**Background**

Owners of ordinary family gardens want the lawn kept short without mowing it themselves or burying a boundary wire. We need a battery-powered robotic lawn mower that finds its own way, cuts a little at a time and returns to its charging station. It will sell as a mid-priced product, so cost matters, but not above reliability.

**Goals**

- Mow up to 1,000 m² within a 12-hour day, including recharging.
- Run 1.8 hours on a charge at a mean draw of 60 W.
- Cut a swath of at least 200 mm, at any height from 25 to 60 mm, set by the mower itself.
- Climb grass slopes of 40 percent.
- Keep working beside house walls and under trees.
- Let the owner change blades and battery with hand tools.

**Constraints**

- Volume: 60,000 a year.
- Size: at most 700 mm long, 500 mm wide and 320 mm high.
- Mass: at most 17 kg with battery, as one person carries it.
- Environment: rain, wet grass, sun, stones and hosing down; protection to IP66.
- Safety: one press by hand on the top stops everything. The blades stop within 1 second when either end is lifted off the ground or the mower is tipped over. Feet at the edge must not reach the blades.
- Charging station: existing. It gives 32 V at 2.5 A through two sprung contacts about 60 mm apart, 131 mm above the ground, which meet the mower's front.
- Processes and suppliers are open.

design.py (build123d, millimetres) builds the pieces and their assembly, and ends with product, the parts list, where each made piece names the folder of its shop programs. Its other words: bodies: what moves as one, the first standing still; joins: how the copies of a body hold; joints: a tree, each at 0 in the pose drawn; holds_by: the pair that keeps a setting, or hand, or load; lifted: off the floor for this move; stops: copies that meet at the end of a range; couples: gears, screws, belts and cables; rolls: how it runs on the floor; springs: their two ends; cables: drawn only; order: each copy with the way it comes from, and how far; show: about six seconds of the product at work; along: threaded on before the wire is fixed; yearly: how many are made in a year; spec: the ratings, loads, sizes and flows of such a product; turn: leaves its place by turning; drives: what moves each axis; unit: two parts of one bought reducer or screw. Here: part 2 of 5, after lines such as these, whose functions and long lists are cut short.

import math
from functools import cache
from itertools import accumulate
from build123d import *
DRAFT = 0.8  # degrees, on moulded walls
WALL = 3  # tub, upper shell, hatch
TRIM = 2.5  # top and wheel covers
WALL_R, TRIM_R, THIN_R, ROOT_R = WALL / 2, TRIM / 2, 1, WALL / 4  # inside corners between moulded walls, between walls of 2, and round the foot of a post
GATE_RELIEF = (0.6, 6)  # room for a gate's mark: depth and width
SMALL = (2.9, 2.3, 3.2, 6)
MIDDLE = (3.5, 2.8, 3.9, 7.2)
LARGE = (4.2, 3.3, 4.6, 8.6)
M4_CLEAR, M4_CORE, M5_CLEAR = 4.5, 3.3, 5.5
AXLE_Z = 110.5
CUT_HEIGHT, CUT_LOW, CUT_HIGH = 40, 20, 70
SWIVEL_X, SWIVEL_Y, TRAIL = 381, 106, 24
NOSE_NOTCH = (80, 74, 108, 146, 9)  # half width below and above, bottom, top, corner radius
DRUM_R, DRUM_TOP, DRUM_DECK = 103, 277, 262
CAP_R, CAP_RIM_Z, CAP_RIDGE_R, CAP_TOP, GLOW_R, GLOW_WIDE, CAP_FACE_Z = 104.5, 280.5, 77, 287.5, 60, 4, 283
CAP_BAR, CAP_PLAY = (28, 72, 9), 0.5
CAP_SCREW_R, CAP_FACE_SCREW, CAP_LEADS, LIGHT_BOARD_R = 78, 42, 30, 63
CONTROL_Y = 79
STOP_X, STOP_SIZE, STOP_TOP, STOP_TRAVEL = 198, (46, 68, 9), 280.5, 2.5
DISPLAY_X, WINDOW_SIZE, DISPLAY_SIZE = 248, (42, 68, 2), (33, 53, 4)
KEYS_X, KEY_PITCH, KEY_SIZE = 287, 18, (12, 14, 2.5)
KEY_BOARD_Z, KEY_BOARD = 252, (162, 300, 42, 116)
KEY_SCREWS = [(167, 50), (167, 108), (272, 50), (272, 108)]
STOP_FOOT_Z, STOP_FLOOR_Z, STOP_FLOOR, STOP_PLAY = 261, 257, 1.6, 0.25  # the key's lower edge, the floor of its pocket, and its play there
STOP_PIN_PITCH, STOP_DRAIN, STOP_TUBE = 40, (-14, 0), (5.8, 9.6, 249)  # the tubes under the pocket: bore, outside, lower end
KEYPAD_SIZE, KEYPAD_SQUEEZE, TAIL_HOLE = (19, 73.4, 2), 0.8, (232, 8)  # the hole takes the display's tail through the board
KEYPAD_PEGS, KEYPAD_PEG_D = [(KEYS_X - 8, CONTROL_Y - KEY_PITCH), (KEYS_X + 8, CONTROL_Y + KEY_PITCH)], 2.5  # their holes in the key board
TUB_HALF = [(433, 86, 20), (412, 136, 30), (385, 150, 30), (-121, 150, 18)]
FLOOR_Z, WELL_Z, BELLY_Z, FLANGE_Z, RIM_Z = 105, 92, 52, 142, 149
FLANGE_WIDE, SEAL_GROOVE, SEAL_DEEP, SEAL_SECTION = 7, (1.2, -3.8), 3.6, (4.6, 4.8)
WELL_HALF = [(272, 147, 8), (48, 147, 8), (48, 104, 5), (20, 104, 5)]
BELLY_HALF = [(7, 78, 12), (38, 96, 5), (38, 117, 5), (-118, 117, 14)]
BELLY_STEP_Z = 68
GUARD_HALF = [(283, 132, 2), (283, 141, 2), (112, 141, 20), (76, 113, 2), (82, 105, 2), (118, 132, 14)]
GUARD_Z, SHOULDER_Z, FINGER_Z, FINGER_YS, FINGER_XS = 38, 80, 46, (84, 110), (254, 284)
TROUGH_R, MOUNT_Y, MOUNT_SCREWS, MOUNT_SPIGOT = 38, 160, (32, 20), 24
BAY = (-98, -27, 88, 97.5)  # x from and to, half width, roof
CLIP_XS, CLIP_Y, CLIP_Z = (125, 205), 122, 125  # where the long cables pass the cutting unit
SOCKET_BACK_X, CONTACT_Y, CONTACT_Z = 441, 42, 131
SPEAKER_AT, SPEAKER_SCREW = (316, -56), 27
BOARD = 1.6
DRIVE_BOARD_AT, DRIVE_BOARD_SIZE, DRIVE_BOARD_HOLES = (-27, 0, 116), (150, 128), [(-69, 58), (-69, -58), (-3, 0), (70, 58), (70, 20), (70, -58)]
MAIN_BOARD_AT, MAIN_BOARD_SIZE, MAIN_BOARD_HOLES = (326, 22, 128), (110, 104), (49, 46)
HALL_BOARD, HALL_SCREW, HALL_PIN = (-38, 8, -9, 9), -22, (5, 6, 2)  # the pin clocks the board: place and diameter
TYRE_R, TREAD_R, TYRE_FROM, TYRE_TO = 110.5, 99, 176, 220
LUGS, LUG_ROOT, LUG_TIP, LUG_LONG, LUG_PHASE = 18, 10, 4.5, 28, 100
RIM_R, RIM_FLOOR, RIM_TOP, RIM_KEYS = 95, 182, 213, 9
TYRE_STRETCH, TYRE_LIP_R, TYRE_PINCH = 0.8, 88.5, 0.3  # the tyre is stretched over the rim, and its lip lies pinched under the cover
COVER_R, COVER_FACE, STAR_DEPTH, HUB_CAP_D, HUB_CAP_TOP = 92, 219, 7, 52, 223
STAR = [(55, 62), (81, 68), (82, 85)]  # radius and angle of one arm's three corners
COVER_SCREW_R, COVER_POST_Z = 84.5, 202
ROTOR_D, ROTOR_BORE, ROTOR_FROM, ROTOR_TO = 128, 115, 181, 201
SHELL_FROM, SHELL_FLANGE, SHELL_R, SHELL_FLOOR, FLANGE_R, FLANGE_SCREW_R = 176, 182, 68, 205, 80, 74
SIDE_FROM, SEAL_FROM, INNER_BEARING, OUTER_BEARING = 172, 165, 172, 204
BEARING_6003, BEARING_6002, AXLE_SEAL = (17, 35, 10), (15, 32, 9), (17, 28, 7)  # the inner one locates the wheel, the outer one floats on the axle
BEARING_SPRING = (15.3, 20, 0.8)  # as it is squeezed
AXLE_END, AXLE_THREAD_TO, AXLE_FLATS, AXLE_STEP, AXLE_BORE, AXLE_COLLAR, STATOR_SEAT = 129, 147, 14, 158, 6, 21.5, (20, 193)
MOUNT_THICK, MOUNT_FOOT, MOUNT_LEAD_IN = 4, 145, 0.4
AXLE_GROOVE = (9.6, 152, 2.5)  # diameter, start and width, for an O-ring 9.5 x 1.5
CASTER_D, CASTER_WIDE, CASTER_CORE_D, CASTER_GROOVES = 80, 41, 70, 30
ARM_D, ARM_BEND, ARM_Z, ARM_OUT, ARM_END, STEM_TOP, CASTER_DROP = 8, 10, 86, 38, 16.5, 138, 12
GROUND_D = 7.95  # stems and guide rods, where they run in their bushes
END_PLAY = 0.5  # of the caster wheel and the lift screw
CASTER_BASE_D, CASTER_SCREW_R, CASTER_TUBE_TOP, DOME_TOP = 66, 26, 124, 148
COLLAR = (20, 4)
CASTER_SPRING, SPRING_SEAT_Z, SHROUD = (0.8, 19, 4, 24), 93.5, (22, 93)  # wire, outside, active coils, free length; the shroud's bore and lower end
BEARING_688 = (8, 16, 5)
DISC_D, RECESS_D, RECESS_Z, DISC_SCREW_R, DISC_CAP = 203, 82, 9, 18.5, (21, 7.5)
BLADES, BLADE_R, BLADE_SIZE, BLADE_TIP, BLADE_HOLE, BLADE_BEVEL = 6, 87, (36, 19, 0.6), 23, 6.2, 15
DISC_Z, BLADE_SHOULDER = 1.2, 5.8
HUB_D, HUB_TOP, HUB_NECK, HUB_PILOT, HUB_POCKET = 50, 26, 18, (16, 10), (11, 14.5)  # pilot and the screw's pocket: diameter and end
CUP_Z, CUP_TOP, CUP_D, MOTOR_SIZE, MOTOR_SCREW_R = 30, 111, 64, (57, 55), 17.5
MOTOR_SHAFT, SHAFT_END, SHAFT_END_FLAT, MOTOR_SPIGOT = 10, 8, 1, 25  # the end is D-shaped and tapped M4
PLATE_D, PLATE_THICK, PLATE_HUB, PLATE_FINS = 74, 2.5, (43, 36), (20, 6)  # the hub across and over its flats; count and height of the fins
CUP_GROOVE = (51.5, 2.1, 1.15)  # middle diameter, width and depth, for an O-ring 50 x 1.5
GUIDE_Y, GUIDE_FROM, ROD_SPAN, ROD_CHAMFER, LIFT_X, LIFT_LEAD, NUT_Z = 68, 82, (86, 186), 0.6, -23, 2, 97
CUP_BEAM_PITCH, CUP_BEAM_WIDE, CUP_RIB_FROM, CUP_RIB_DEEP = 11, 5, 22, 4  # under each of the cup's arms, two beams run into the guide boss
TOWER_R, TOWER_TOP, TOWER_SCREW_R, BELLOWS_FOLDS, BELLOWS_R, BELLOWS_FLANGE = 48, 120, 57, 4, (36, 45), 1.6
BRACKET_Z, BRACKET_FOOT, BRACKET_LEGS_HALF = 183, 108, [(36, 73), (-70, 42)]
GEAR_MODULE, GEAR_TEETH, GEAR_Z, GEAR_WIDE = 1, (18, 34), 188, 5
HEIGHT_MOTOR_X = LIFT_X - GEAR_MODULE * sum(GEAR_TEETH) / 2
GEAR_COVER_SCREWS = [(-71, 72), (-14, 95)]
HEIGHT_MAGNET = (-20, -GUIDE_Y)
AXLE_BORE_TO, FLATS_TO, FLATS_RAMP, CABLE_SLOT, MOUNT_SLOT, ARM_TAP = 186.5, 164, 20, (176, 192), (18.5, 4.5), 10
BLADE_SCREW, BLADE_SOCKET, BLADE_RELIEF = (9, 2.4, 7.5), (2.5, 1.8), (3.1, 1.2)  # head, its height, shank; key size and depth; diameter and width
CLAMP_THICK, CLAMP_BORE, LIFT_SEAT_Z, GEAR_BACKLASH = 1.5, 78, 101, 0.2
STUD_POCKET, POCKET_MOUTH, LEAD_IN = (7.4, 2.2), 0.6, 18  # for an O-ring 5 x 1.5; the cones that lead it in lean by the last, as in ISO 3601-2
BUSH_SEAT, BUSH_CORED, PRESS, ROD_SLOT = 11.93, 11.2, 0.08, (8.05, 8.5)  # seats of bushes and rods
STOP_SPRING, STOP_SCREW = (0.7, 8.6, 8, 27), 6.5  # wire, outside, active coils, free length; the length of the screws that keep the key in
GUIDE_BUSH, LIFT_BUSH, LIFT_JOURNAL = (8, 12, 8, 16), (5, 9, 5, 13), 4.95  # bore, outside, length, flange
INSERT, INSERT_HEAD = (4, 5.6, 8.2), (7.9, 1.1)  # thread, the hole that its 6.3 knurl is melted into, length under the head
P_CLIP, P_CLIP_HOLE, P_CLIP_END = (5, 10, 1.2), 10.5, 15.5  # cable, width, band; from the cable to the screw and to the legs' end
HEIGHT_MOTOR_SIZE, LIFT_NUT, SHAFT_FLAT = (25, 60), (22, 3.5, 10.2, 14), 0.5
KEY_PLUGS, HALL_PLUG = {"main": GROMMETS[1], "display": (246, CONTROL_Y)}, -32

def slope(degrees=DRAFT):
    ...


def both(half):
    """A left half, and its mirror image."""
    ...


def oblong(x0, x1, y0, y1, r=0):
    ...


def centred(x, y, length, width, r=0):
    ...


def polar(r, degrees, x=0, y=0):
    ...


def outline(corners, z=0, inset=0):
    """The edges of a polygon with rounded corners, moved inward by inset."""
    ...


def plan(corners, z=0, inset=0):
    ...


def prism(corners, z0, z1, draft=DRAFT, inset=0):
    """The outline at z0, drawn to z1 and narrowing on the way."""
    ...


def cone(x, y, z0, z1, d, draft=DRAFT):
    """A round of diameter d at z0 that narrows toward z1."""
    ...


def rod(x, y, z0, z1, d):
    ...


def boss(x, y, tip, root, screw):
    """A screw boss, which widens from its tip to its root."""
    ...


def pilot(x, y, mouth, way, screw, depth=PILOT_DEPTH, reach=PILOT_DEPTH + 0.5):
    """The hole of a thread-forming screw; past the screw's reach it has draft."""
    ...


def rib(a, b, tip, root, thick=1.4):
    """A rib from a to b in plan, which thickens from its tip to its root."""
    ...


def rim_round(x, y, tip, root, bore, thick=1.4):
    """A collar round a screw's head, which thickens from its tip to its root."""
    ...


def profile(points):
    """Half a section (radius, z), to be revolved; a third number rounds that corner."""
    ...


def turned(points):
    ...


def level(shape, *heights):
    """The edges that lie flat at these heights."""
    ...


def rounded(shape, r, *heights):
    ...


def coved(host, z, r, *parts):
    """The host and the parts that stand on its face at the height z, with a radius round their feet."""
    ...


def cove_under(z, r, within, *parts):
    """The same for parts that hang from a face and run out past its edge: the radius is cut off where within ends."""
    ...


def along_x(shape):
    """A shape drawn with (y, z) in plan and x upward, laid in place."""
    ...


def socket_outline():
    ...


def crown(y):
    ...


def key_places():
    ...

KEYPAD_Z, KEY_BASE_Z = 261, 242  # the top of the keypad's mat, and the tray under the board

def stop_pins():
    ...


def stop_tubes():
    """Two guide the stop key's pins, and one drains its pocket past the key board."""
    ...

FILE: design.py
def make_cap_face():
    foot, under = DRUM_DECK + BOARD, CAP_FACE_Z - TRIM
    with BuildPart() as face:
        with Locations((0, 0, under)):
            Cylinder(GLOW_R - GLOW_WIDE - CAP_PLAY, TRIM, align=(Align.CENTER, Align.CENTER, Align.MIN))
        add(prism(centred(0, 0, *CAP_BAR), CAP_FACE_Z, CAP_TOP, 8))
        fillet(face.edges().group_by(Axis.Z)[-1], 1.5)
        add(prism(centred(0, 0, *CAP_BAR), under, CAP_TOP - TRIM, 8, TRIM - 0.3), mode=Mode.SUBTRACT)
        add([boss(0, s * CAP_FACE_SCREW, foot, under + 1, SMALL) for s in (1, -1)])
        add([pilot(0, s * CAP_FACE_SCREW, foot, 1, SMALL, under - foot) for s in (1, -1)], mode=Mode.SUBTRACT)
    return face.part


def make_stop_key():
    """It works its sensors by a magnet, through the floor of its pocket."""
    foot, roof, tip = STOP_FOOT_Z, STOP_TOP - 2, STOP_TUBE[2]
    with BuildPart() as key:
        add(prism(centred(0, 0, *STOP_SIZE), foot, STOP_TOP, 1))
        chamfer(key.edges().group_by(Axis.Z)[-1], 4)
        fillet(key.edges().filter_by_position(Axis.Z, STOP_TOP - 0.1, STOP_TOP + 0.1) + key.edges().filter_by_position(Axis.Z, STOP_TOP - 4.2, STOP_TOP - 3.8), 3)
        room = prism(centred(0, 0, *STOP_SIZE), foot, roof - 3, 1, 2).fuse(prism(centred(0, 0, *STOP_SIZE), roof - 3, roof, 45, 2 + (roof - 3 - foot) * slope(1)))
        add(rounded(room, 2 * THIN_R, roof - 3, roof), mode=Mode.SUBTRACT)
        # Guide pins, whose screws keep it in, and the tube that holds the magnet
        add([cone(x, y, tip, roof, STOP_TUBE[0] - 0.6, -DRAFT) for x, y in stop_pins()] + [cone(0, 0, foot - 1, roof, 8.8, -DRAFT)])
        fillet(level(key.part, roof).filter_by(lambda edge: edge.is_closed), THIN_R / 2)  # the springs sit outside this radius
        add([rod(0, 0, foot - 2, foot + 2, 6.1), rounded(cone(0, 0, foot + 2, roof, 5.2), THIN_R, roof), *[pilot(x, y, tip, 1, SMALL, 23, STOP_SCREW + 0.5) for x, y in stop_pins()]], mode=Mode.SUBTRACT)
    return key.part


def make_keypad():
    foot, mat = KEY_BOARD_Z + BOARD, KEYPAD_Z
    edge = centred(KEYS_X, CONTROL_Y, *KEYPAD_SIZE)
    with BuildPart() as keypad:
        extrude(plan(edge, foot), mat - foot, dir=(0, 0, 1))
        add([prism(centred(x, y, *KEY_SIZE), mat, crown(y) + 1.6, 0.6) for x, y in key_places()])
        add([prism(edge, foot - 1, mat - 1, 0, 1.2), *[prism(centred(x, y, *KEY_SIZE), mat - 2, crown(y) - 0.6, 0.6, 1.6) for x, y in key_places()]], mode=Mode.SUBTRACT)
        add([cone(x, y, foot + 5.5, crown(y), 3.4, -DRAFT) for x, y in key_places()])  # plungers over the switches
        add([part for x, y in KEYPAD_PEGS for part in (cone(x, y, foot, mat - 0.5, KEYPAD_PEG_D + PRESS, -DRAFT), rod(x, y, foot, foot - BOARD + 0.2, KEYPAD_PEG_D + PRESS))])  # pegs that hold it on the board
    return keypad.part


def make_display_window():
    with BuildPart() as window:
        extrude(plan(centred(0, 0, *WINDOW_SIZE[:2], 3)), WINDOW_SIZE[2] + 0.5, dir=(0, 0, 1))
        chamfer(window.edges().group_by(Axis.Z)[-1], 0.8)
    return window.part


def make_key_base():
    """The tray under the key board; the stop key's tubes drain through its chimneys, and the plug passes its slot"""
    x0, x1, y0, y1 = KEY_BOARD
    top, bottom, clear = KEY_BOARD_Z, KEY_BASE_Z, STOP_TUBE[1] + 1.2
    with BuildPart() as base:
        add(rounded(prism(oblong(x0, x1, y0, y1, 4), top, bottom, 1, -2.2), THIN_R + 2, bottom))
        add(rounded(prism(oblong(x0, x1, y0, y1, 4), top + 0.01, bottom + 2, 1, -0.2), THIN_R, bottom + 2), mode=Mode.SUBTRACT)
        floor = prism(oblong(x0, x1, y0, y1, 4), bottom + 2, bottom + 1, 0)
        add([coved(floor, bottom + 2, THIN_R / 2, *[cone(x, y, top, bottom + 1, clear + 3.2, -DRAFT) for x, y in stop_tubes()], rib((x1 - 4, y0 + 4), (x1 - 4, y1 - 4), top, bottom + 1)),
             *[cone(x, y, top, bottom + 1, 13.2 if x < STOP_X else 9.4, -DRAFT) for x, y in KEY_SCREWS]])
        add([*[cone(x, y, top - 2, bottom - 0.01, 6.4, -DRAFT) for x, y in KEY_SCREWS], *[rod(x, y, bottom, top + 1, SMALL[2]) for x, y in KEY_SCREWS],
             *[cone(x, y, top + 0.01, bottom - 0.01, clear, -DRAFT) for x, y in stop_tubes()], prism(centred(*KEY_PLUGS["main"], 14, 28, 4), bottom - 1, bottom + 3, 0)], mode=Mode.SUBTRACT)
    return base.part


def socket_face(setback=0):
    """All that lies behind the socket's bowed and leaning face, drawn with x upward."""
    bow = lambda z, x: Wire([Edge.make_three_point_arc((-95, z, x - 6), (0, z, x), (95, z, x - 6)), *Wire.make_polygon([(95, z, x - 6), (95, z, 400), (-95, z, 400), (-95, z, x - 6)], close=False).edges()])
    return Solid.make_loft([bow(100, 480.5 - setback), bow(152, 471.5 - setback)], ruled=True)


def make_charging_socket():
    """Drawn with x upward."""
    back, bottom = SOCKET_BACK_X, NOSE_NOTCH[2]
    guide = lambda s, inset, low: Solid.make_loft([Wire(outline([(s * 34, bottom + 1, 0), (s * 78, bottom + 1, 0), (s * 75.8, 123, 0), (s * 36, 123, 3)], low, inset)),
                                                   Wire(outline([(s * 66, bottom + 1.6, 0), (s * 77.6, bottom + 1.6, 0), (s * 76.2, 118, 0), (s * 68, 118, 3)], 471 - inset, inset))], ruled=True)
    with BuildPart() as socket:
        add(prism(socket_outline(), back, 485, 0.6, -0.3))
        add(socket_face(), mode=Mode.INTERSECT)
        add(rounded(prism(socket_outline(), back + TRIM, 490, -0.8, 3.6), TRIM_R, back + TRIM), mode=Mode.SUBTRACT)
        add([guide(s, 0, back + 1) for s in (1, -1)])  # ramps that lead the station's tongue in
        add([guide(s, 2.2, back - 0.01) for s in (1, -1)], mode=Mode.SUBTRACT)
        with Locations((CONTACT_Y, CONTACT_Z), (-CONTACT_Y, CONTACT_Z)):
            Cylinder(M5_CLEAR / 2, 1000, mode=Mode.SUBTRACT)
    return socket.part


# ---------------------------------------------------------------- Drive wheel
def lug(angle, outer):
    """A lug of the outer or the inner row; they reach past each other in the middle, and each has a notch."""
    side, way = (TYRE_TO, -1) if outer else (TYRE_FROM, 1)
    section = lambda z, less: Wire.make_polygon([(TREAD_R - 2, -LUG_ROOT / 2 - 0.5 + less, z), (TYRE_R - 0.1 - less, -LUG_TIP / 2 + less, z), (TYRE_R - 0.1 - less, LUG_TIP / 2 - less, z), (TREAD_R - 2, LUG_ROOT / 2 + 0.5 - less, z)])
    near, far = side + way * 0.5, side + way * LUG_LONG
    body = Solid.make_loft([section(near, 0.4), section(far, 0)], ruled=True)
    notch = Solid.make_box(5, 12, 6, Plane((TYRE_R - 2, -6, side + way * 14 - 3)))
    return Rot(0, 0, angle) * body.cut(notch)


def rim_keys(grow=0):
    return [Rot(0, 0, LUG_PHASE + k * 360 / RIM_KEYS) * prism(oblong(RIM_R - 2, RIM_R + 1.5, -1.5, 1.5), TYRE_FROM - 0.01, RIM_TOP - 2 + grow, 0.6, -grow) for k in range(RIM_KEYS)]


def make_tyre():
    middle, bore, lip = (TYRE_FROM + TYRE_TO) / 2, RIM_R - TYRE_STRETCH, COVER_FACE - TRIM + TYRE_PINCH
    with BuildPart() as tyre:
        revolve(profile([(bore, TYRE_FROM), (TREAD_R - 0.4, TYRE_FROM), (TREAD_R, middle), (TREAD_R - 0.4, TYRE_TO - 1), (TREAD_R - 1.4, TYRE_TO), (COVER_R + 0.4, TYRE_TO), (COVER_R + 0.3, lip),
                         (TYRE_LIP_R + 0.1, lip), (TYRE_LIP_R, RIM_TOP), (bore - 0.5, RIM_TOP)]), Axis.Z)
        add([lug(LUG_PHASE + k * 180 / LUGS, k % 2 == 0) for k in range(2 * LUGS)])
        add(rim_keys(0.05), mode=Mode.SUBTRACT)
    return tyre.part


def cover_screws():
    return [polar(COVER_SCREW_R, 42 + 72 * k) for k in range(5)]


def flange_screws(start):
    return [polar(FLANGE_SCREW_R, start + 72 * k) for k in range(5)]


def make_rim():
    """A barrel with a floor that sits on the motor's flange"""
    floor, top, bore = RIM_FLOOR + WALL, RIM_TOP, SHELL_R + 0.25
    with BuildPart() as rim:
        revolve(profile([(bore, RIM_FLOOR), (RIM_R - 3.1, RIM_FLOOR, WALL_R), (RIM_R - 2.9, TYRE_FROM - 2), (RIM_R + 3, TYRE_FROM - 2), (RIM_R + 3, TYRE_FROM), (RIM_R, TYRE_FROM), (RIM_R - 0.5, top), (RIM_R - 2.6, top), (RIM_R - 3.1, floor, WALL_R), (bore, floor)]), Axis.Z)
        add(rim_keys() + [cone(x, y, COVER_POST_Z, floor - 1, 10.6, -DRAFT) for x, y in cover_screws()] + [rib(polar(bore + 1, a), polar(RIM_R - 2, a), floor + 14, floor - 1, 1.6) for a in range(24, 384, 36)])
        add([*[cone(x, y, COVER_POST_Z - TRIM, RIM_FLOOR - 0.01, 6.6, -DRAFT) for x, y in cover_screws()], *[rod(x, y, RIM_FLOOR, COVER_POST_Z + 1, SMALL[2]) for x, y in cover_screws()],
             *[rod(x, y, RIM_FLOOR - 1, floor + 1, M4_CLEAR) for x, y in flange_screws(6) + flange_screws(42)]], mode=Mode.SUBTRACT)
    return rim.part


def star(z0, z1, inset):
    """Five arms that lean one way, with sloping walls."""
    corners = [(*polar(r, a + 72 * k), 1.5 if r < 60 else 7) for k in range(5) for r, a in STAR]
    return prism(corners, z0, z1, 38, inset)


def make_wheel_cover():
    floor, under = COVER_FACE - STAR_DEPTH, COVER_FACE - TRIM
    with BuildPart() as cover:
        with Locations((0, 0, under)):
            Cylinder(COVER_R, TRIM, align=(Align.CENTER, Align.CENTER, Align.MIN))
        chamfer(cover.edges().group_by(Axis.Z)[-1], 0.8)
        add(prism(oblong(COVER_R - GATE_RELIEF[0], COVER_R + 5, -20, 20), under, COVER_FACE, -DRAFT), mode=Mode.SUBTRACT)  # a flat under the chamfer keeps the gate's mark off the tyre
        add(star(under + 0.5, floor - TRIM, -1.6))
        fillet(level(cover.part, under).filter_by(lambda edge: (edge @ 0.5 - Vector(0, 0, under)).length < COVER_R - 2), TRIM_R)
        add(rounded(star(COVER_FACE + 0.01, floor, 0), TRIM_R, floor), mode=Mode.SUBTRACT)
        add(turned([(0, floor - 1), (HUB_CAP_D / 2 + 0.5, floor - 1), (HUB_CAP_D / 2, HUB_CAP_TOP - 2), (HUB_CAP_D / 2 - 2, HUB_CAP_TOP), (0, HUB_CAP_TOP)]))
        fillet(level(cover.part, floor).filter_by(lambda edge: edge.is_closed), TRIM_R)
        add([boss(x, y, COVER_POST_Z, under + 1, SMALL) for x, y in cover_screws()])
        add([rounded(cone(0, 0, floor - TRIM - 0.01, HUB_CAP_TOP - TRIM, HUB_CAP_D - 2 * TRIM + 1, 4), TRIM_R, HUB_CAP_TOP - TRIM), *[pilot(x, y, COVER_POST_Z, 1, SMALL, under - COVER_POST_Z) for x, y in cover_screws()]], mode=Mode.SUBTRACT)
    return cover.part


# ---------------------------------------------------------------- Hub motor
BEARING_FIT = 0.02  # the outer rings turn with the wheel, and sit tight: N7


def shell_section(stock=0):
    """stock: what the casting has more on the faces that are turned."""
    seat, bore, face, lean = (BEARING_6002[1] - BEARING_FIT) / 2 - stock, ROTOR_D / 2 + 0.03 - stock, SHELL_FROM - stock, stock * 0.8
    far, back = OUTER_BEARING + BEARING_6002[2], SHELL_FLOOR + WALL
    mouth = [(bore, face)] if stock else [(bore, face + 1.6), (bore + 0.4, face + 1.2), (bore + 2, face + 1.2), (bore + 2, face)]
    return [(0, far + 1.5), (seat - 2.7 + stock, far + 1.5), (seat - 2.5 + stock, far - stock), (seat - lean, far - stock), (seat, OUTER_BEARING - 1), (seat + 0.5, OUTER_BEARING - 1.5), (19.8, OUTER_BEARING - 1.5), (20, SHELL_FLOOR),
            (ROTOR_D / 2 - 1.9, SHELL_FLOOR), (ROTOR_D / 2 - 1.5, ROTOR_TO - stock), (bore - lean * 2, ROTOR_TO - stock), *mouth, (FLANGE_R, face), (FLANGE_R - 0.2, SHELL_FLANGE), (SHELL_R, SHELL_FLANGE),
            (SHELL_R - 0.6, back - 1.5), (SHELL_R - 2.1, back), (20, back), (19.6, far + 3), (18.4, far + 4), (0, far + 4)]


def make_motor_shell():
    with BuildPart() as shell:
        revolve(profile(shell_section()), Axis.Z)
        with Locations(*flange_screws(6), *flange_screws(42)):
            Cylinder(2, 500, mode=Mode.SUBTRACT)  # M4
    return shell.part


def side_section(stock=0):
    seal, seat, spigot, top = AXLE_SEAL[1] / 2 - stock, (BEARING_6003[1] - BEARING_FIT) / 2 - stock, ROTOR_D / 2 + stock, INNER_BEARING + BEARING_6003[2]
    lean, face = stock * 0.8, SHELL_FROM + stock
    return [(seal - lean, SEAL_FROM), (17.5, SEAL_FROM), (17.8, SIDE_FROM - 3), (21, SIDE_FROM), (FLANGE_R, SIDE_FROM), (FLANGE_R - 0.2, face), (spigot + lean / 4, face), (spigot, SHELL_FROM + 3), (spigot - 0.5, SHELL_FROM + 3.5), (60.7, SHELL_FROM + 3.5), (60.5, SHELL_FROM - 0.5),
            (21.5, SHELL_FROM - 0.5), (21.2, top), (seat + 0.5, top), (seat, top - 0.5), (seat - lean, INNER_BEARING + stock), (seal, INNER_BEARING + stock)]


def make_motor_side(stock=0):
    with BuildPart() as side:
        revolve(profile(side_section(stock)), Axis.Z)
        add([cone(x, y, SHELL_FROM + 1, SIDE_FROM - 0.01, M4_CLEAR + 0.2, 1) for x, y in flange_screws(42)], mode=Mode.SUBTRACT)
        add(prism(oblong(FLANGE_R - 0.5, FLANGE_R + 5, -20, 20), SIDE_FROM, SHELL_FLANGE, -0.55), mode=Mode.SUBTRACT)  # a flat for the gate
    return side.part


AXLE_FIT, SEAL_LAND = 0.04, 16.95  # play of the axle in its mount; the bearing slips over the seal's land


def axle_section():
    """From the inner end: M12 x 1.25, its relief, the seat in the mount, the seal's land, the inner bearing (k5), the collar, the stator's seat, the outer bearing (g6)."""
    small, land, tight, loose, (seat, shoulder) = 6 - AXLE_FIT / 2, SEAL_LAND / 2, BEARING_6003[0] / 2 + 0.003, BEARING_6002[0] / 2 - 0.006, STATOR_SEAT
    collar, spring, end = INNER_BEARING + BEARING_6003[2], OUTER_BEARING - BEARING_SPRING[2], OUTER_BEARING + BEARING_6002[2]
    return [(AXLE_BORE / 2, AXLE_END), (5, AXLE_END), (6, AXLE_END + 1), (6, AXLE_THREAD_TO), (5.1, AXLE_THREAD_TO), (5.1, AXLE_THREAD_TO + 2.5), (small, AXLE_THREAD_TO + 2.5), (small, AXLE_STEP),
            (land - 0.4, AXLE_STEP), (land, AXLE_STEP + 1.5), (land, INNER_BEARING - 0.5), (tight, INNER_BEARING), (tight, collar), (AXLE_COLLAR / 2, collar), (AXLE_COLLAR / 2, shoulder),
            (seat / 2 + 0.02, shoulder), (seat / 2 + 0.02, spring - 0.5), (seat / 2 - 0.2, spring), (loose, spring), (loose, end - 0.5), (loose - 0.5, end), (0, end), (0, AXLE_BORE_TO + 1.1), (AXLE_BORE / 2, AXLE_BORE_TO)]


def make_axle():
    """Its nut is tightened to 15 N m: 6.3 kN, which is 95 MPa on the shoulder and 145 MPa under the groove, and holds 18 N m by friction."""
    root, start, wide = AXLE_GROOVE
    flat, rise = AXLE_FLATS / 2, 2
    with BuildPart() as axle:
        revolve(profile(axle_section()), Axis.Z)
        revolve(profile([(root / 2, start), (7, start), (7, start + wide), (root / 2, start + wide)]), Axis.Z, mode=Mode.SUBTRACT)
        with BuildSketch(Plane.YZ):  # the flats that clock it; they run out in ramps, which the seal's lip slides up
            for s in (1, -1):
                Polygon(*[(s * y, z) for y, z in ((flat, AXLE_STEP - 0.5), (flat + rise, AXLE_STEP - 0.5), (flat + rise, FLATS_TO + rise / slope(FLATS_RAMP)), (flat, FLATS_TO))][::s], align=None)
        extrude(amount=12, both=True, mode=Mode.SUBTRACT)
        with BuildSketch(Plane.YZ):
            with Locations((0, sum(CABLE_SLOT) / 2)):
                SlotOverall(CABLE_SLOT[1] - CABLE_SLOT[0], AXLE_BORE, rotation=90)
        extrude(amount=12, mode=Mode.SUBTRACT)
    return axle.part


def mount_screws():
    return [(a * MOUNT_SCREWS[0], b * MOUNT_SCREWS[1]) for a in (1, -1) for b in (1, -1)]


def make_axle_mount(stock=0):
    top = MOUNT_Y + MOUNT_THICK
    with BuildPart() as mount:
        add(prism(centred(0, 0, 2 * MOUNT_SCREWS[0] + 14, 2 * MOUNT_SCREWS[1] + 14, 7), MOUNT_Y, top, 2))
        add(cone(0, 0, MOUNT_Y, MOUNT_FOOT, MOUNT_SPIGOT, 1.2))
        add([cone(0, 0, top, MOUNT_FOOT - 0.01, 12 - stock * 1.4, stock * 3), prism(centred(0, 0, MOUNT_SLOT[0], AXLE_FLATS + 0.1, MOUNT_SLOT[1]), top, AXLE_STEP + stock, stock * 6, stock),
             *[cone(x, y, top, MOUNT_Y - 0.01, LARGE[2] + 0.3, 2) for x, y in mount_screws()]], mode=Mode.SUBTRACT)
        if not stock:
            add(cone(0, 0, AXLE_STEP, AXLE_STEP - 2, 12 + 2 * MOUNT_LEAD_IN, 30), mode=Mode.SUBTRACT)  # leads the O-ring in
    return mount.part


def make_stator():
    """Laminations and 27 coils on a pressed carrier, with the Hall board."""
    with BuildPart() as stator:
        revolve(profile([(STATOR_SEAT[0] / 2, STATOR_SEAT[1]), (37, STATOR_SEAT[1]), (37, ROTOR_FROM + 1), (42, ROTOR_FROM + 1), (42, ROTOR_TO - 1), (37, ROTOR_TO - 1), (37, STATOR_SEAT[1] + 3), (14.5, STATOR_SEAT[1] + 3), (14.5, OUTER_BEARING - 2), (STATOR_SEAT[0] / 2, OUTER_BEARING - 2)]), Axis.Z)
        with Locations((0, 0, (ROTOR_FROM + ROTOR_TO) / 2)):
            with PolarLocations(48, 27):
                Box(14, 8.6, ROTOR_TO - ROTOR_FROM + 4)
            with PolarLocations(ROTOR_BORE / 2 - 1.9, 27):
                Box(2, 11, ROTOR_TO - ROTOR_FROM - 2)
        with Locations((34, 0, CABLE_SLOT[1] - 3)):
            Box(8, 24, 8)
    return stator.part


def make_rotor():
    """A steel ring with 30 magnets."""
    with BuildPart() as rotor:
        revolve(profile([(ROTOR_BORE / 2 + 2.8, ROTOR_FROM), (ROTOR_D / 2, ROTOR_FROM), (ROTOR_D / 2, ROTOR_TO), (ROTOR_BORE / 2 + 2.8, ROTOR_TO)]), Axis.Z)
        with Locations((0, 0, (ROTOR_FROM + ROTOR_TO) / 2)):
            with PolarLocations(ROTOR_BORE / 2 + 1.5, 30):
                Box(3, 10.5, ROTOR_TO - ROTOR_FROM - 2)
    return rotor.part


# ---------------------------------------------------------------- Caster
STEM_FROM = ARM_Z + ARM_BEND + COLLAR[1]


def arm_corners():
    return [(0, 0, STEM_TOP), (0, 0, ARM_Z), (0, -ARM_OUT, ARM_Z), (-TRAIL, -ARM_OUT, CASTER_D / 2), (-TRAIL, ARM_END, CASTER_D / 2)]


def make_caster_arm():
    with BuildPart() as arm:
        with BuildLine() as path:
            FilletPolyline(*arm_corners(), radius=ARM_BEND)
        with BuildSketch(Plane.XY.offset(STEM_TOP)):
            Circle(ARM_D / 2)
        sweep(path=path.line)
        revolve(profile([(GROUND_D / 2, STEM_FROM), (ARM_D, STEM_FROM), (ARM_D, STEM_TOP), (GROUND_D / 2, STEM_TOP)]), Axis.Z, mode=Mode.SUBTRACT)  # the ground stem
        tapped = turned([(0, 0), (2, 0), (2, ARM_TAP), (M4_CORE / 2, ARM_TAP), (M4_CORE / 2, ARM_TAP + 2), (0, ARM_TAP + 3)])
        add([Plane(arm_corners()[0], z_dir=(0, 0, -1)) * tapped, Plane(arm_corners()[-1], z_dir=(0, -1, 0)) * tapped], mode=Mode.SUBTRACT)  # M4
    return arm.part


def caster_screws(x=0, y=0):
    """Turned so that a straight driver passes the trailing arm"""
    return [polar(CASTER_SCREW_R, a, x, y) for a in (0, 120, 240)]


def bush_bore(z0, z1, cored):
    """Reamed through for two sintered bushes in line; cored: as it leaves the mould"""
    mouth, r = GUIDE_BUSH[1] / 2 + 0.3, (BUSH_CORED if cored else BUSH_SEAT) / 2
    return turned([(0, z0), (mouth, z0), (r, z0 + mouth - r), *[(r - 0.15, (z0 + z1) / 2)] * cored, (r, z1 - mouth + r), (mouth, z1), (0, z1)])

def make_caster_base(cored=False):
    low, top = FLOOR_Z - WALL, CASTER_TUBE_TOP
    with BuildPart() as base:
        revolve(profile([(0, low), (CASTER_BASE_D / 2 - 0.6, low), (CASTER_BASE_D / 2, low + 0.6), (CASTER_BASE_D / 2, FLOOR_Z), (10.2, FLOOR_Z), (10.1, FLOOR_Z + 1.5), (8.9, FLOOR_Z + 3), (8.6, top), (0, top)]), Axis.Z)
        # Under the flange: a rim, ribs, collars round the screws, and the shroud that keeps grass from spring and stem
        add([rim_round(0, 0, low - 2, low + 1, CASTER_BASE_D - 5), rim_round(0, 0, SHROUD[1], low + 1, SHROUD[0], 1.6), *[rim_round(x, y, low - 2.5, low + 1, 7.6, 1.2) for x, y in caster_screws()],
             *[rib(polar(SHROUD[0] / 2 + 1, a), polar(CASTER_BASE_D / 2 - 2, a), low - 1.6, low + 1) for a in range(0, 360, 30) if a % 120]])
        add(bush_bore(low, top, cored), mode=Mode.SUBTRACT)
        with Locations(*caster_screws()):
            Cylinder(MIDDLE[2] / 2, 300, mode=Mode.SUBTRACT)
    return base.part


def make_caster_collar():
    d, high = COLLAR
    with BuildPart() as collar:
        revolve(profile([(ARM_D / 2 + 0.3, 0), (d / 2 - 1, 0), (d / 2, 1), (d / 2, high - 1), (5.2, high - 1), (5.2, high), ((ARM_D - PRESS) / 2, high), ((ARM_D - PRESS) / 2, 0.4)]), Axis.Z)
    return collar.part


def make_spring_seat():
    """Pressed on the stem: it carries the mower under the lower bush, and the spring on its rim"""
    bore, foot, top, seat = (ARM_D - PRESS) / 2, ARM_Z + ARM_BEND, STEM_FROM, SPRING_SEAT_Z
    pilot_r, rim_r = CASTER_SPRING[1] / 2 - CASTER_SPRING[0] - 0.3, SHROUD[0] / 2 - 0.6
    with BuildPart() as cup:
        revolve(profile([(bore + 0.35, foot), (6.6, foot), (6.8, seat - 1.8), (rim_r, seat - 1.8), (rim_r, seat), (pilot_r, seat), (pilot_r - 0.2, top - 1.5), (5.4, top - 1.5), (5.2, top), (bore, top), (bore, foot + 0.4)]), Axis.Z)
    return cup.part


def coil(size, fitted):
    wire, outer, _, _ = size
    with BuildPart() as spring:
        with BuildSketch():
            Circle(outer / 2)
            Circle(outer / 2 - wire, mode=Mode.SUBTRACT)
        extrude(amount=fitted)
    return spring.part


def make_caster_spring():
    """It helps the caster's weight to drive it out, and is soft enough to stay pushed in under the light nose on a slope"""
    return coil(CASTER_SPRING, FLOOR_Z - WALL - SPRING_SEAT_Z)


HUB_FROM, HUB_TO = -ARM_OUT + ARM_BEND + COLLAR[1], ARM_END - END_PLAY


def hub_seat(face, way, stock=0):
    """A bearing's seat in the caster hub, from its mouth to its shoulder"""
    r, floor = (BEARING_688[1] - PRESS) / 2 - stock, face + way * (BEARING_688[2] - stock)
    return [(r + 0.3, face), (r, face + way * 0.3), (r - stock / 3, floor), (7.1, floor)]


def make_caster_hub(stock=0):
    """The hard core of the wheel, about its axle; stock: what is left in the seats for boring."""
    r, half = CASTER_CORE_D / 2, CASTER_WIDE / 2 - 2
    with BuildPart() as hub:
        revolve(profile([(10.1, HUB_FROM), (10.4, -1.2, TRIM_R), (r - 2.8, -1.2, TRIM_R), (r - 2.4, -half), (r - 0.3, -half), (r, 0), (r - 0.3, half), (r - 2.4, half), (r - 2.8, 1.2, TRIM_R), (10.4, 1.2, TRIM_R), (10.1, HUB_TO),
                         *hub_seat(HUB_TO, -1, stock), (6.9, 0), *hub_seat(HUB_FROM, 1, stock)[::-1]]), Axis.Z)
        add([rib(polar(9.5, a), polar(r - 2, a), s * 14, 0, 1.2) for a in range(0, 360, 60) for s in (1, -1)])
    return hub.part


def make_caster_tyre():
    r, core, half = CASTER_D / 2, CASTER_CORE_D / 2, CASTER_WIDE / 2
    with BuildPart() as tyre:
        with BuildSketch(Plane.XZ):
            with BuildLine():
                ThreePointArc((r - 3, -half + 1), (r, 0), (r - 3, half - 1))
                Polyline((r - 3, half - 1), (r - 4.2, half), (core - 2, half), (core - 2, half - 2), (core - 0.3, half - 2), (core, 0), (core - 0.3, 2 - half), (core - 2, 2 - half), (core - 2, -half), (r - 4.2, -half), (r - 3, -half + 1))
            make_face()
        revolve(axis=Axis.Z)
        add([Rot(0, 0, k * 360 / CASTER_GROOVES) * Solid.extrude(Face(Wire.make_polygon([(r - 1.3, 0, -half), (r + 0.7, -1.8, -half), (r + 0.7, 1.8, -half)])), (0, 0, 2 * half)) for k in range(CASTER_GROOVES)], mode=Mode.SUBTRACT)
    return tyre.part


# ---------------------------------------------------------------- Cutting unit
def disc_screws():
    return [polar(DISC_SCREW_R, 120 * k) for k in range(3)]


def blade_places():
    return [Rot(0, 0, k * 360 / BLADES) * Pos(BLADE_R, 0) for k in range(BLADES)]


INSERT_Z = DISC_Z + INSERT[2]  # the inserts' heads lie on top of the disc, so that no blade can pull one out


def make_disc():
    r, recess, top, seat = DISC_D / 2, RECESS_D / 2, DISC_Z + WALL, RECESS_Z + WALL
    (cap, cap_z), (pilot_d, pilot_z) = DISC_CAP, HUB_PILOT
    pivots = [tuple(place.position)[:2] for place in blade_places()]
    with BuildPart() as disc:
        revolve(profile([(0, cap_z), (cap / 2 - 0.5, cap_z), (cap / 2, RECESS_Z), (recess - 5, RECESS_Z), (recess - 3.5, RECESS_Z - 1), (recess - 0.8, DISC_Z + 1), (recess + 0.8, DISC_Z), (r - 1, DISC_Z), (r, DISC_Z + 1),
                         (r - 0.1, top + 3), (r - 2.2, top + 3), (r - 2.4, top, THIN_R), (recess + 1.6, top, WALL_R), (recess - 2.4, seat), (pilot_d / 2 + 0.1, seat), (pilot_d / 2 + 0.1, pilot_z - 0.2), (0, pilot_z - 0.2)]), Axis.Z)
        add([cone(x, y, INSERT_Z, top - 1, 11.6, -DRAFT) for x, y in pivots] + [rib(polar(recess, k * 360 / BLADES), polar(BLADE_R - 4, k * 360 / BLADES), top + 4, top - 1, 1.6) for k in range(BLADES)])
        add([rod(x, y, DISC_Z - 1, INSERT_Z + 1, INSERT[1]) for x, y in pivots] + [rod(x, y, 0, 20, M4_CLEAR) for x, y in disc_screws()], mode=Mode.SUBTRACT)
    return disc.part


def blade_outline():
    long, wide, _ = BLADE_SIZE
    tail = BLADE_TIP - long
    return both([(BLADE_TIP, wide / 2, 0.5), (tail + 7, wide / 2, 0.5), (tail, 4.5, 0.5)])


def make_blade():
    _, wide, thick = BLADE_SIZE
    with BuildPart() as blade:
        extrude(plan(blade_outline()), thick, dir=(0, 0, 1))
        Cylinder(BLADE_HOLE / 2, 5, mode=Mode.SUBTRACT)
        with BuildSketch(Plane.YZ):  # both long edges are ground, as the disc runs either way
            for s in (1, -1):
                Polygon(*[(s * wide / 2, 0), (s * (wide / 2 + 1), 0), (s * (wide / 2 + 1), 1), (s * (wide / 2 - 1 / slope(BLADE_BEVEL)), 1)][::s], align=None)
        extrude(amount=50, both=True, mode=Mode.SUBTRACT)
    return blade.part


def blade_screw_section():
    """Head, the shoulder that the blade swings on, a relief that lets the shoulder seat, and M4."""
    (head, high, long), (neck, wide) = BLADE_SCREW, BLADE_RELIEF
    return [(0, -high), (head / 2 - 1.2, -high), (head / 2, -high + 1.2), (head / 2, 0), (BLADE_SHOULDER / 2, 0), (BLADE_SHOULDER / 2, DISC_Z), (neck / 2, DISC_Z), (neck / 2, DISC_Z + wide), (2, DISC_Z + wide), (2, DISC_Z + long), (0, DISC_Z + long)]


def make_blade_screw():
    with BuildPart() as screw:
        revolve(profile(blade_screw_section()), Axis.Z)
        with BuildSketch(Plane.XY.offset(-BLADE_SCREW[1])):
            RegularPolygon(BLADE_SOCKET[0] / 2, 6, major_radius=False)
        extrude(amount=BLADE_SOCKET[1], mode=Mode.SUBTRACT)
    return screw.part


def hub_section():
    """As it is turned, with the bore that the broach starts from."""
    seat, r, (pilot_d, foot), (pocket, floor) = RECESS_Z + WALL, SHAFT_END / 2 - SHAFT_END_FLAT, HUB_PILOT, HUB_POCKET
    return [(pocket / 2, foot), (pilot_d / 2 - 0.5, foot), (pilot_d / 2, foot + 0.5), (pilot_d / 2, seat), (HUB_D / 2, seat), (HUB_D / 2, seat + 6), (HUB_NECK / 2, seat + 6), (HUB_NECK / 2, HUB_TOP - 0.5), (HUB_NECK / 2 - 0.5, HUB_TOP),
            (SHAFT_END / 2 + 0.3, HUB_TOP), (r, HUB_TOP - SHAFT_END_FLAT - 0.3), (r, floor), (pocket / 2, floor)]


def make_disc_hub():
    """Its D-shaped bore takes the torque; a screw in the shaft's end draws it against the shaft's shoulder"""
    with BuildPart() as hub:
        revolve(profile(hub_section()), Axis.Z)
        with BuildSketch():
            Circle(SHAFT_END / 2)
            with Locations((SHAFT_END_FLAT - SHAFT_END, 0)):
                Rectangle(SHAFT_END, SHAFT_END, mode=Mode.SUBTRACT)
        extrude(amount=HUB_TOP, mode=Mode.SUBTRACT)
        with Locations(*disc_screws()):
            Cylinder(2, 60, mode=Mode.SUBTRACT)  # M4
    return hub.part


def motor_screws():
    return [polar(MOTOR_SCREW_R, 45 + 90 * k) for k in range(4)]


def nut_screws():
    return [(LIFT_X, GUIDE_Y + s * 8) for s in (1, -1)]


def plate_hub(z0, z1, grow=0):
    """The part of the bellows plate that reaches through the cup's floor; two flats key it there."""
    across, flats = PLATE_HUB
    return cone(0, 0, z0, z1, across + 2 * grow, 1.5) & prism(centred(0, 0, flats, 2 * across), z0, z1, 1.5, -grow)


def make_motor_cup(cored=False):
    """Holds the mowing motor; two arms reach over the bellows to the guide rods and the lift nut"""
    r, lean, arm, floor = CUP_D / 2, (CUP_TOP - CUP_Z) * slope(0.6), CUP_TOP - WALL, CUP_Z + WALL
    with BuildPart() as cup:
        extrude(plan(both([(10, GUIDE_Y + 12, 8), (LIFT_X - 8, GUIDE_Y + 12, 8), (LIFT_X - 8, 30, 10), (-20, 15, 0)]), arm), WALL, dir=(0, 0, 1))
        add(turned([(0, CUP_Z), (r, CUP_Z), (r + lean, CUP_TOP), (0, CUP_TOP)]))
        add([cone(0, s * GUIDE_Y, GUIDE_FROM, arm + 1, 16.8, -DRAFT) for s in (1, -1)] + [prism(centred(LIFT_X, GUIDE_Y, 14.6, 22.6, 7), NUT_Z + 3.5, arm + 1, -DRAFT), cone(*HEIGHT_MAGNET, arm - 2, arm + 1, 10, -DRAFT)]
            + [rib((x, s * CUP_RIB_FROM), (x, s * (GUIDE_Y - 1)), arm - CUP_RIB_DEEP, arm + 1, CUP_BEAM_WIDE) for s in (1, -1) for x in (-CUP_BEAM_PITCH / 2, CUP_BEAM_PITCH / 2)]
            + [rib((LIFT_X, s * CUP_RIB_FROM), (LIFT_X, s * (GUIDE_Y - 6)), arm - CUP_RIB_DEEP, arm + 1, 2) for s in (1, -1)] + [cone(0, 0, CUP_Z - BELLOWS_FLANGE, CUP_Z + 1, PLATE_HUB[0] + 5.4, -DRAFT)])
        add([turned([(0, floor), (r - 2.8, floor), (r - 2.8 + lean, CUP_TOP), (0, CUP_TOP)]), prism(oblong(-40, -20, -7, 7), CUP_TOP - 16, CUP_TOP + 1, -3),
             plate_hub(CUP_Z - BELLOWS_FLANGE, floor + 0.1, 0.15), rod(LIFT_X, GUIDE_Y, NUT_Z, CUP_TOP, 10.4), rod(*HEIGHT_MAGNET, CUP_TOP - 3, CUP_TOP, 6.1),
             *[rod(x, y, NUT_Z, CUP_TOP, SMALL[1]) for x, y in nut_screws()],
             *[Pos(0, s * GUIDE_Y) * bush_bore(GUIDE_FROM, CUP_TOP, cored) for s in (1, -1)]], mode=Mode.SUBTRACT)
        middle, wide, deep = CUP_GROOVE
        revolve(profile([((middle + a * wide) / 2, floor - b * deep) for a, b in ((-1, 0), (-1, 1), (1, 1), (1, 0))]), Axis.Z, mode=Mode.SUBTRACT)
    return cup.part


def bellows_line():
    """The middle of the folded wall, from the cup's floor up to the tower's rim."""
    low, high = CUP_Z - 0.6, TOWER_TOP - CUT_HEIGHT + 0.6
    return [(BELLOWS_R[k % 2], low + (high - low) * k / (2 * BELLOWS_FOLDS)) for k in range(2 * BELLOWS_FOLDS + 1)]


def make_bellows():
    line, half, bore = bellows_line(), 1.05, PLATE_HUB[0] / 2 + 3.5
    (r, low), (_, high) = line[0], line[-1]
    with BuildPart() as bellows:
        revolve(profile([(bore, low - 1), (r + half, low - 1), *[(x + half, z) for x, z in line[:-1]], (r + half + 1.4, high - 1), (TOWER_R + 4, high - 1), (TOWER_R + 4, high + 1), (r - half, high + 1), *[(x - half, z) for x, z in line[:0:-1]], (r - half + 1.4, low + 1), (bore, low + 1)]), Axis.Z)
    return bellows.part


def tower_screws(x=0):
    return [polar(TOWER_SCREW_R, 45 + 90 * k, x) for k in range(4)]


def bellows_ring_outline():
    """An octagon whose four short sides carry the screws."""
    return [(*polar(TOWER_SCREW_R + 9, 45 + 90 * k + s * 10), 5) for k in range(4) for s in (-1, 1)]


def make_bellows_ring():
    with BuildPart() as ring:
        with BuildSketch():
            add(plan(bellows_ring_outline()))
            Circle(CLAMP_BORE / 2, mode=Mode.SUBTRACT)
            with Locations(*tower_screws()):
                Circle(MIDDLE[2] / 2, mode=Mode.SUBTRACT)
        extrude(amount=CLAMP_THICK)
    return ring.part


PLATE_Z = CUP_Z - BELLOWS_FLANGE - PLATE_THICK


def make_bellows_plate():
    """It clamps the bellows and cools the mowing motor: the hub bears on the motor's face, and the fins stand in the disc's draught (2 K/W)"""
    r, top, face, (fins, high) = PLATE_D / 2, PLATE_Z + PLATE_THICK, CUP_Z + WALL, PLATE_FINS
    neck, spigot = HUB_NECK / 2 + 1, MOTOR_SPIGOT / 2 + 0.1
    with BuildPart() as plate:
        revolve(profile([(0, PLATE_Z), (r, PLATE_Z), (r - 0.1, top), (0, top)]), Axis.Z)
        add([plate_hub(top, face), *[Rot(0, 0, k * 360 / fins) * prism(oblong(MOTOR_SCREW_R + 6, r - 1, -0.7, 0.7), PLATE_Z - high, PLATE_Z + 0.5, -2) for k in range(fins)]])
        add([turned([(0, PLATE_Z), (neck, PLATE_Z), (neck + 0.1, top), (spigot, top), (spigot + 0.15, face), (0, face)]), *[cone(x, y, PLATE_Z, face, M4_CLEAR, -1.5) for x, y in motor_screws()]], mode=Mode.SUBTRACT)
        add(prism(oblong(r - 0.4, r + 5, -20, 20), PLATE_Z, top, -2), mode=Mode.SUBTRACT)  # a flat for the gate
    return plate.part


def height_motor_screws():
    return [(HEIGHT_MOTOR_X, GUIDE_Y + s * 8.5) for s in (1, -1)]


HEIGHT_SENSOR_SCREW = (HEIGHT_MAGNET[0] + HALL_SCREW, HEIGHT_MAGNET[1])


LIFT_THRUST_Z = BRACKET_Z + 1  # where the upper lift bush's flange bears on the bracket


def hall_pin(x, y, z):
    """For the Hall board whose sensor lies over x, y."""
    return rod(x + HALL_PIN[0], y + HALL_PIN[1], z - 1, z + BOARD + 0.9, HALL_PIN[2])


def make_guide_rod():
    with BuildPart() as guide:
        Cylinder(GROUND_D / 2, ROD_SPAN[1] - ROD_SPAN[0], align=(Align.CENTER, Align.CENTER, Align.MIN))
        chamfer(guide.edges().filter_by(GeomType.CIRCLE), ROD_CHAMFER)
    return guide.part


def rod_slot(x, z0, z1):
    """The right rod floats along y, so that the rods' pitch needn't match the cup's."""
    return prism(centred(x, -GUIDE_Y, *ROD_SLOT, ROD_SLOT[0] / 2 - 0.5), z0, z1, 0)


def make_guide_bracket():
    """A table on four hollow legs: it holds the rods' tops, the lift screw, the height motor and the height sensor"""
    top, legs, small = BRACKET_Z + WALL, both(BRACKET_LEGS_HALF), [*GEAR_COVER_SCREWS, HEIGHT_SENSOR_SCREW]
    edge = [(48, -85, 12), (48, 85, 12), (-6, 103, 10), (-82, 95, 12), (-82, -85, 12)]
    beam = [legs[0], (24, 87), (-72, 87), legs[1]]  # carries the lift screw's thrust to the legs
    with BuildPart() as bracket:
        extrude(plan(edge, BRACKET_Z), WALL, dir=(0, 0, 1))
        add([cone(LIFT_X, GUIDE_Y, top - 1, LIFT_THRUST_Z + 3, 17), cone(0, -GUIDE_Y, top - 1, top + 2.2, 13), hall_pin(*HEIGHT_MAGNET, top)])
        add([cone(x, y, BRACKET_FOOT, BRACKET_Z + 1, 12.6, -DRAFT) for x, y in legs] + [boss(x, y, BRACKET_Z - 8, BRACKET_Z + 1, SMALL) for x, y in small]
            + [rib(a, b, BRACKET_Z - 8, BRACKET_Z + 1, 1.8) for a, b in ((legs[0], legs[3]), ((-70, 36), (-70, -36)), *zip(beam, beam[1:]))])
        add([*[cone(x, y, BRACKET_FOOT + TRIM, top, 8, -DRAFT) for x, y in legs], *[rod(x, y, BRACKET_FOOT - 1, BRACKET_Z, MIDDLE[2]) for x, y in legs], *[pilot(x, y, top, -1, SMALL, 9.5) for x, y in small],
             rod(LIFT_X, GUIDE_Y, BRACKET_Z - 1, LIFT_THRUST_Z, LIFT_BUSH[3] + 0.4), rod_slot(0, BRACKET_Z - 1, ROD_SPAN[1] + 0.2),
             *[rod(x, y, BRACKET_Z - 1, top + 2, d) for x, y, d in ((0, 0, 56), (0, GUIDE_Y, ROD_SLOT[0]), (LIFT_X, GUIDE_Y, LIFT_BUSH[1] - PRESS), (HEIGHT_MOTOR_X, GUIDE_Y, 7.2), *[(*p, 3.4) for p in height_motor_screws()])]], mode=Mode.SUBTRACT)
    return bracket.part


def make_module_cover():
    """Over the gears"""
    foot, top = BRACKET_Z + WALL, GEAR_Z + GEAR_WIDE + 3.2
    edge = oblong(HEIGHT_MOTOR_X - 15, LIFT_X + 21.5, GUIDE_Y - 21.5, GUIDE_Y + 21.5, 14)
    with BuildPart() as cover:
        add(rounded(prism(edge, foot, top, 1), THIN_R + 2, top))
        add([prism(centred(x, y, 10, 10, 4), foot, foot + 2, 0).fuse(prism(centred((x + p) / 2, (y + q) / 2, abs(x - p) + 8, abs(y - q) + 8), foot, foot + 2, 0)) for (x, y), (p, q) in zip(GEAR_COVER_SCREWS, ((-62, 72), (-14, 86)))])
        add([rounded(prism(edge, foot, top - 2, 1, 2), THIN_R, top - 2), *[rod(x, y, foot - 1, top, SMALL[2]) for x, y in GEAR_COVER_SCREWS]], mode=Mode.SUBTRACT)
    return cover.part


def gear_face(teeth, turn):
    """Involute teeth at 20 degrees, thinned for backlash."""
    pitch = GEAR_MODULE * teeth / 2
    base, root, tip = pitch * math.cos(math.radians(20)), pitch - 1.25 * GEAR_MODULE, pitch + GEAR_MODULE
    involute = lambda r: math.tan(a := math.acos(min(base / r, 1))) - a
    half = lambda r: math.degrees((math.pi * GEAR_MODULE / 2 - GEAR_BACKLASH / 2) / (2 * pitch) + involute(pitch) - involute(r))
    start, edges = max(base, root), []
    for k in range(teeth):
        middle = turn + k * 360 / teeth
        up, down = ([polar(r, middle + s * half(r)) for r in (start, (start + tip) / 2, tip)][::-s] for s in (-1, 1))
        feet = [polar(root, middle - half(start)), polar(root, middle + half(start)), polar(root, middle + 360 / teeth - half(start))]
        edges += [Edge.make_three_point_arc(*up), Edge.make_line(up[2], down[0]), Edge.make_three_point_arc(*down), Edge.make_line(feet[1], feet[2])]
        if base > root:
            edges += [Edge.make_line(feet[0], up[0]), Edge.make_line(down[2], feet[1])]
    return Face(Wire(edges))


def gear(teeth, turn, bore, cored):
    with BuildPart() as wheel:
        extrude(gear_face(teeth, turn), GEAR_WIDE, dir=(0, 0, 1))
        with BuildSketch():  # a D-shaped bore, tight on the shaft
            Circle(bore / 2 - 0.045)
            with Locations((bore - SHAFT_FLAT - 0.02, 0)):
                Rectangle(bore, bore, mode=Mode.SUBTRACT)
        extrude(amount=GEAR_WIDE, mode=Mode.SUBTRACT)
        inner, outer = bore / 2 + 2, GEAR_MODULE * teeth / 2 - cored
        revolve(profile([(inner + 0.1, 2), (outer - 0.1, 2), (outer, GEAR_WIDE), (inner, GEAR_WIDE)]), Axis.Z, mode=Mode.SUBTRACT)
    return wheel.part


def make_pinion():
    return gear(GEAR_TEETH[0], 0, 4, 3)


def make_lift_gear():
    return gear(GEAR_TEETH[1], 180 / GEAR_TEETH[1], LIFT_JOURNAL, 3.8)


# ---------------------------------------------------------------- Chassis
def tub_parts(depth=0):
    """The tub's outside, or the room that lies depth inside it: the tub down to its floor, blade well, belly, the belly's step, guard walls, their shoulders, and the barrel of the axles' troughs."""
    top, down = FLOOR_Z + 1 + depth, lambda corners, z, draft=DRAFT: prism(corners, FLOOR_Z + 1 + depth, z + depth, draft, depth)
    rise = RIM_Z + 1 - FLANGE_Z if depth else 1
    guards = [prism([(x, s * y, max(r, depth + TRIM_R + 0.2) if depth else r) for x, y, r in GUARD_HALF], GUARD_Z + depth, top, -3.5, depth) for s in (1, -1)]
    shoulders = [down([(x, s * y, r) for x, y, r in oblong(228, 270, 64, 138, 10)], SHOULDER_Z, 8) for s in (1, -1)]
    barrel = Solid.make_cylinder(TROUGH_R - depth, 296, Plane((0, -148, AXLE_Z), z_dir=(0, 1, 0))) & prism(oblong(-60, 60, -TUB_HALF[2][1], TUB_HALF[2][1]), RIM_Z + 1, 60, DRAFT, depth)
    return (prism(both(TUB_HALF), FLANGE_Z + rise, FLOOR_Z + depth, DRAFT, depth - rise * slope()), down(both(WELL_HALF), WELL_Z, 4), down(both(BELLY_HALF), BELLY_Z), down(oblong(-10, 38, -100, 100), BELLY_STEP_Z), guards, shoulders, barrel)


def troughs(barrel, top):
    """What lies under top and beside the belly."""
    return [barrel & prism(oblong(-60, 60, *sorted((s * 100, s * 160))), 50, top, 0) for s in (1, -1)]


def tub_solid():
    """With its flange, and a radius wherever a wall hangs from a flange or floor."""
    tub, well, belly, step, guards, shoulders, barrel = tub_parts()
    flanged = coved(prism(both(TUB_HALF), FLANGE_Z, FLANGE_Z + WALL, 0, -FLANGE_WIDE), FLANGE_Z, WALL_R, tub)
    under_well, under_step = prism(both(WELL_HALF), FLOOR_Z + 1, WELL_Z - WALL, 4), prism(oblong(-10, 38, -100, 100), FLOOR_Z + 1, BELLY_STEP_Z - WALL)
    coves = [cove_under(WELL_Z, WALL_R, under_well, *parts) for parts in ((belly, step), guards)] + [coved(well, WELL_Z, WALL_R, *shoulders), cove_under(BELLY_STEP_Z, WALL_R, under_step, belly)]
    return coved(flanged, FLOOR_Z, WALL_R, well, belly, step, *guards).fuse(*coves, *troughs(barrel, FLOOR_Z + 1))


def tub_room():
    """Each of its floors has a radius all round."""
    tub, well, belly, step, guards, shoulders, barrel = tub_parts(WALL)
    sunk = [rounded(part, WALL_R, z + WALL) for part, z in ((tub, FLOOR_Z), (well, WELL_Z), (belly, BELLY_Z), (step, BELLY_STEP_Z), *[(part, SHOULDER_Z) for part in shoulders])]
    return sunk[0].fuse(*sunk[1:], *[rounded(guard, TRIM_R, GUARD_Z + WALL) for guard in guards], *troughs(barrel.fillet(WALL_R, barrel.edges().filter_by(lambda edge: edge.geom_type != GeomType.LINE)), FLOOR_Z + WALL + 2))


def footed(part, z):
    """A part that stands on one of the tub's floors, with a radius round its foot."""
    box = part.bounding_box()
    return coved(prism(oblong(box.min.X - 2, box.max.X + 2, box.min.Y - 2, box.max.Y + 2), z, z - 1, 0), z, WALL_R, part)


def on_rim(x, y, inset):
    """The nearest point of the tub's outline."""
    return Wire(outline(both(TUB_HALF), 0, inset)).closest_points(Vertex(x, y, 0))[0]


def gusset(x, y, z):
    """Ties a hanging post to the tub's wall, or to the belly where that lies behind it"""
    root = on_rim(x, y, 2.4 if abs(y) > 110 else 4.8)
    return rib((x, y), (root.X, root.Y), max(z + 2, FLOOR_Z + 1) if abs(y) > 110 else z + 2, FLANGE_Z + 1, 1.2)


def ear(x, y, z0, z1, wide):
    """A tab from the tub's rim out to a screw."""
    root = on_rim(x, y, -3)
    way = Vector(x, y) - root
    return Pos(root) * Rot(0, 0, math.degrees(math.atan2(way.Y, way.X))) * prism([(0, -wide / 2, 0), *[(way.length + wide / 2, s * wide / 2, wide / 2 - 0.5) for s in (-1, 1)], (0, wide / 2, 0)], z0, z1, 0)


def band(outer, inner, z0, z1, draft=DRAFT):
    """A rib along the tub's rim, between two insets, that thins from z0 to z1."""
    return prism(both(TUB_HALF), z0, z1, draft, outer).cut(prism(both(TUB_HALF), z0, z1, -draft, inner))


def axle_hole():
    return cone(0, 0, MOUNT_Y, MOUNT_FOOT, MOUNT_SPIGOT + 0.3, 0.6)


def contact_holes():
    """Wide for a stud's shank, and narrower for its thread, where the washer bears."""
    return [along_x(rod(s * CONTACT_Y, CONTACT_Z, x, SOCKET_BACK_X, d)) for s in (1, -1) for x, d in ((TUB_HALF[0][0] - 4, M4_CLEAR), (TUB_HALF[0][0] + 1, M5_CLEAR))]


def ring_pocket():
    """For a contact's O-ring, with a lead-in at its mouth."""
    r, deep = STUD_POCKET[0] / 2, STUD_POCKET[1]
    return turned([(0, -deep), (r, -deep), (r, -POCKET_MOUTH), (r + POCKET_MOUTH * slope(LEAD_IN), 0), (0, 0)])


def drive_board_screws():
    return [(DRIVE_BOARD_AT[0] + x, DRIVE_BOARD_AT[1] + y) for x, y in DRIVE_BOARD_HOLES]


def main_board_screws():
    (x, y, _), (a, b) = MAIN_BOARD_AT, MAIN_BOARD_HOLES
    return [(x + i * a, y + j * b) for i in (1, -1) for j in (1, -1)]


def speaker_screws():
    return [(SPEAKER_AT[0], SPEAKER_AT[1] + s * SPEAKER_SCREW) for s in (1, -1)]


def clip_screws():
    return [(x, s * (CLIP_Y - P_CLIP_HOLE)) for s in (1, -1) for x in CLIP_XS]


def finger(y):
    """A hollow wedge ahead of the disc."""
    rear, tip = FINGER_XS
    wedge = lambda x0, x1, wide, narrow: [(x1, y - narrow / 2, 0), (x1, y + narrow / 2, 0), (x0, y + wide / 2, 0), (x0, y - wide / 2, 0)]
    return prism(wedge(rear, tip, 9, 1.6), FINGER_Z, FLOOR_Z + 1, -0.6).cut(prism(wedge(rear + 1.6, tip - 13, 5.6, 1.9), FINGER_Z - 0.01, SHOULDER_Z, 0.55))


CLIP_SEAT = CLIP_Z - P_CLIP[0] / 2 - P_CLIP[2]
BAY_X = sum(BAY[:2]) / 2
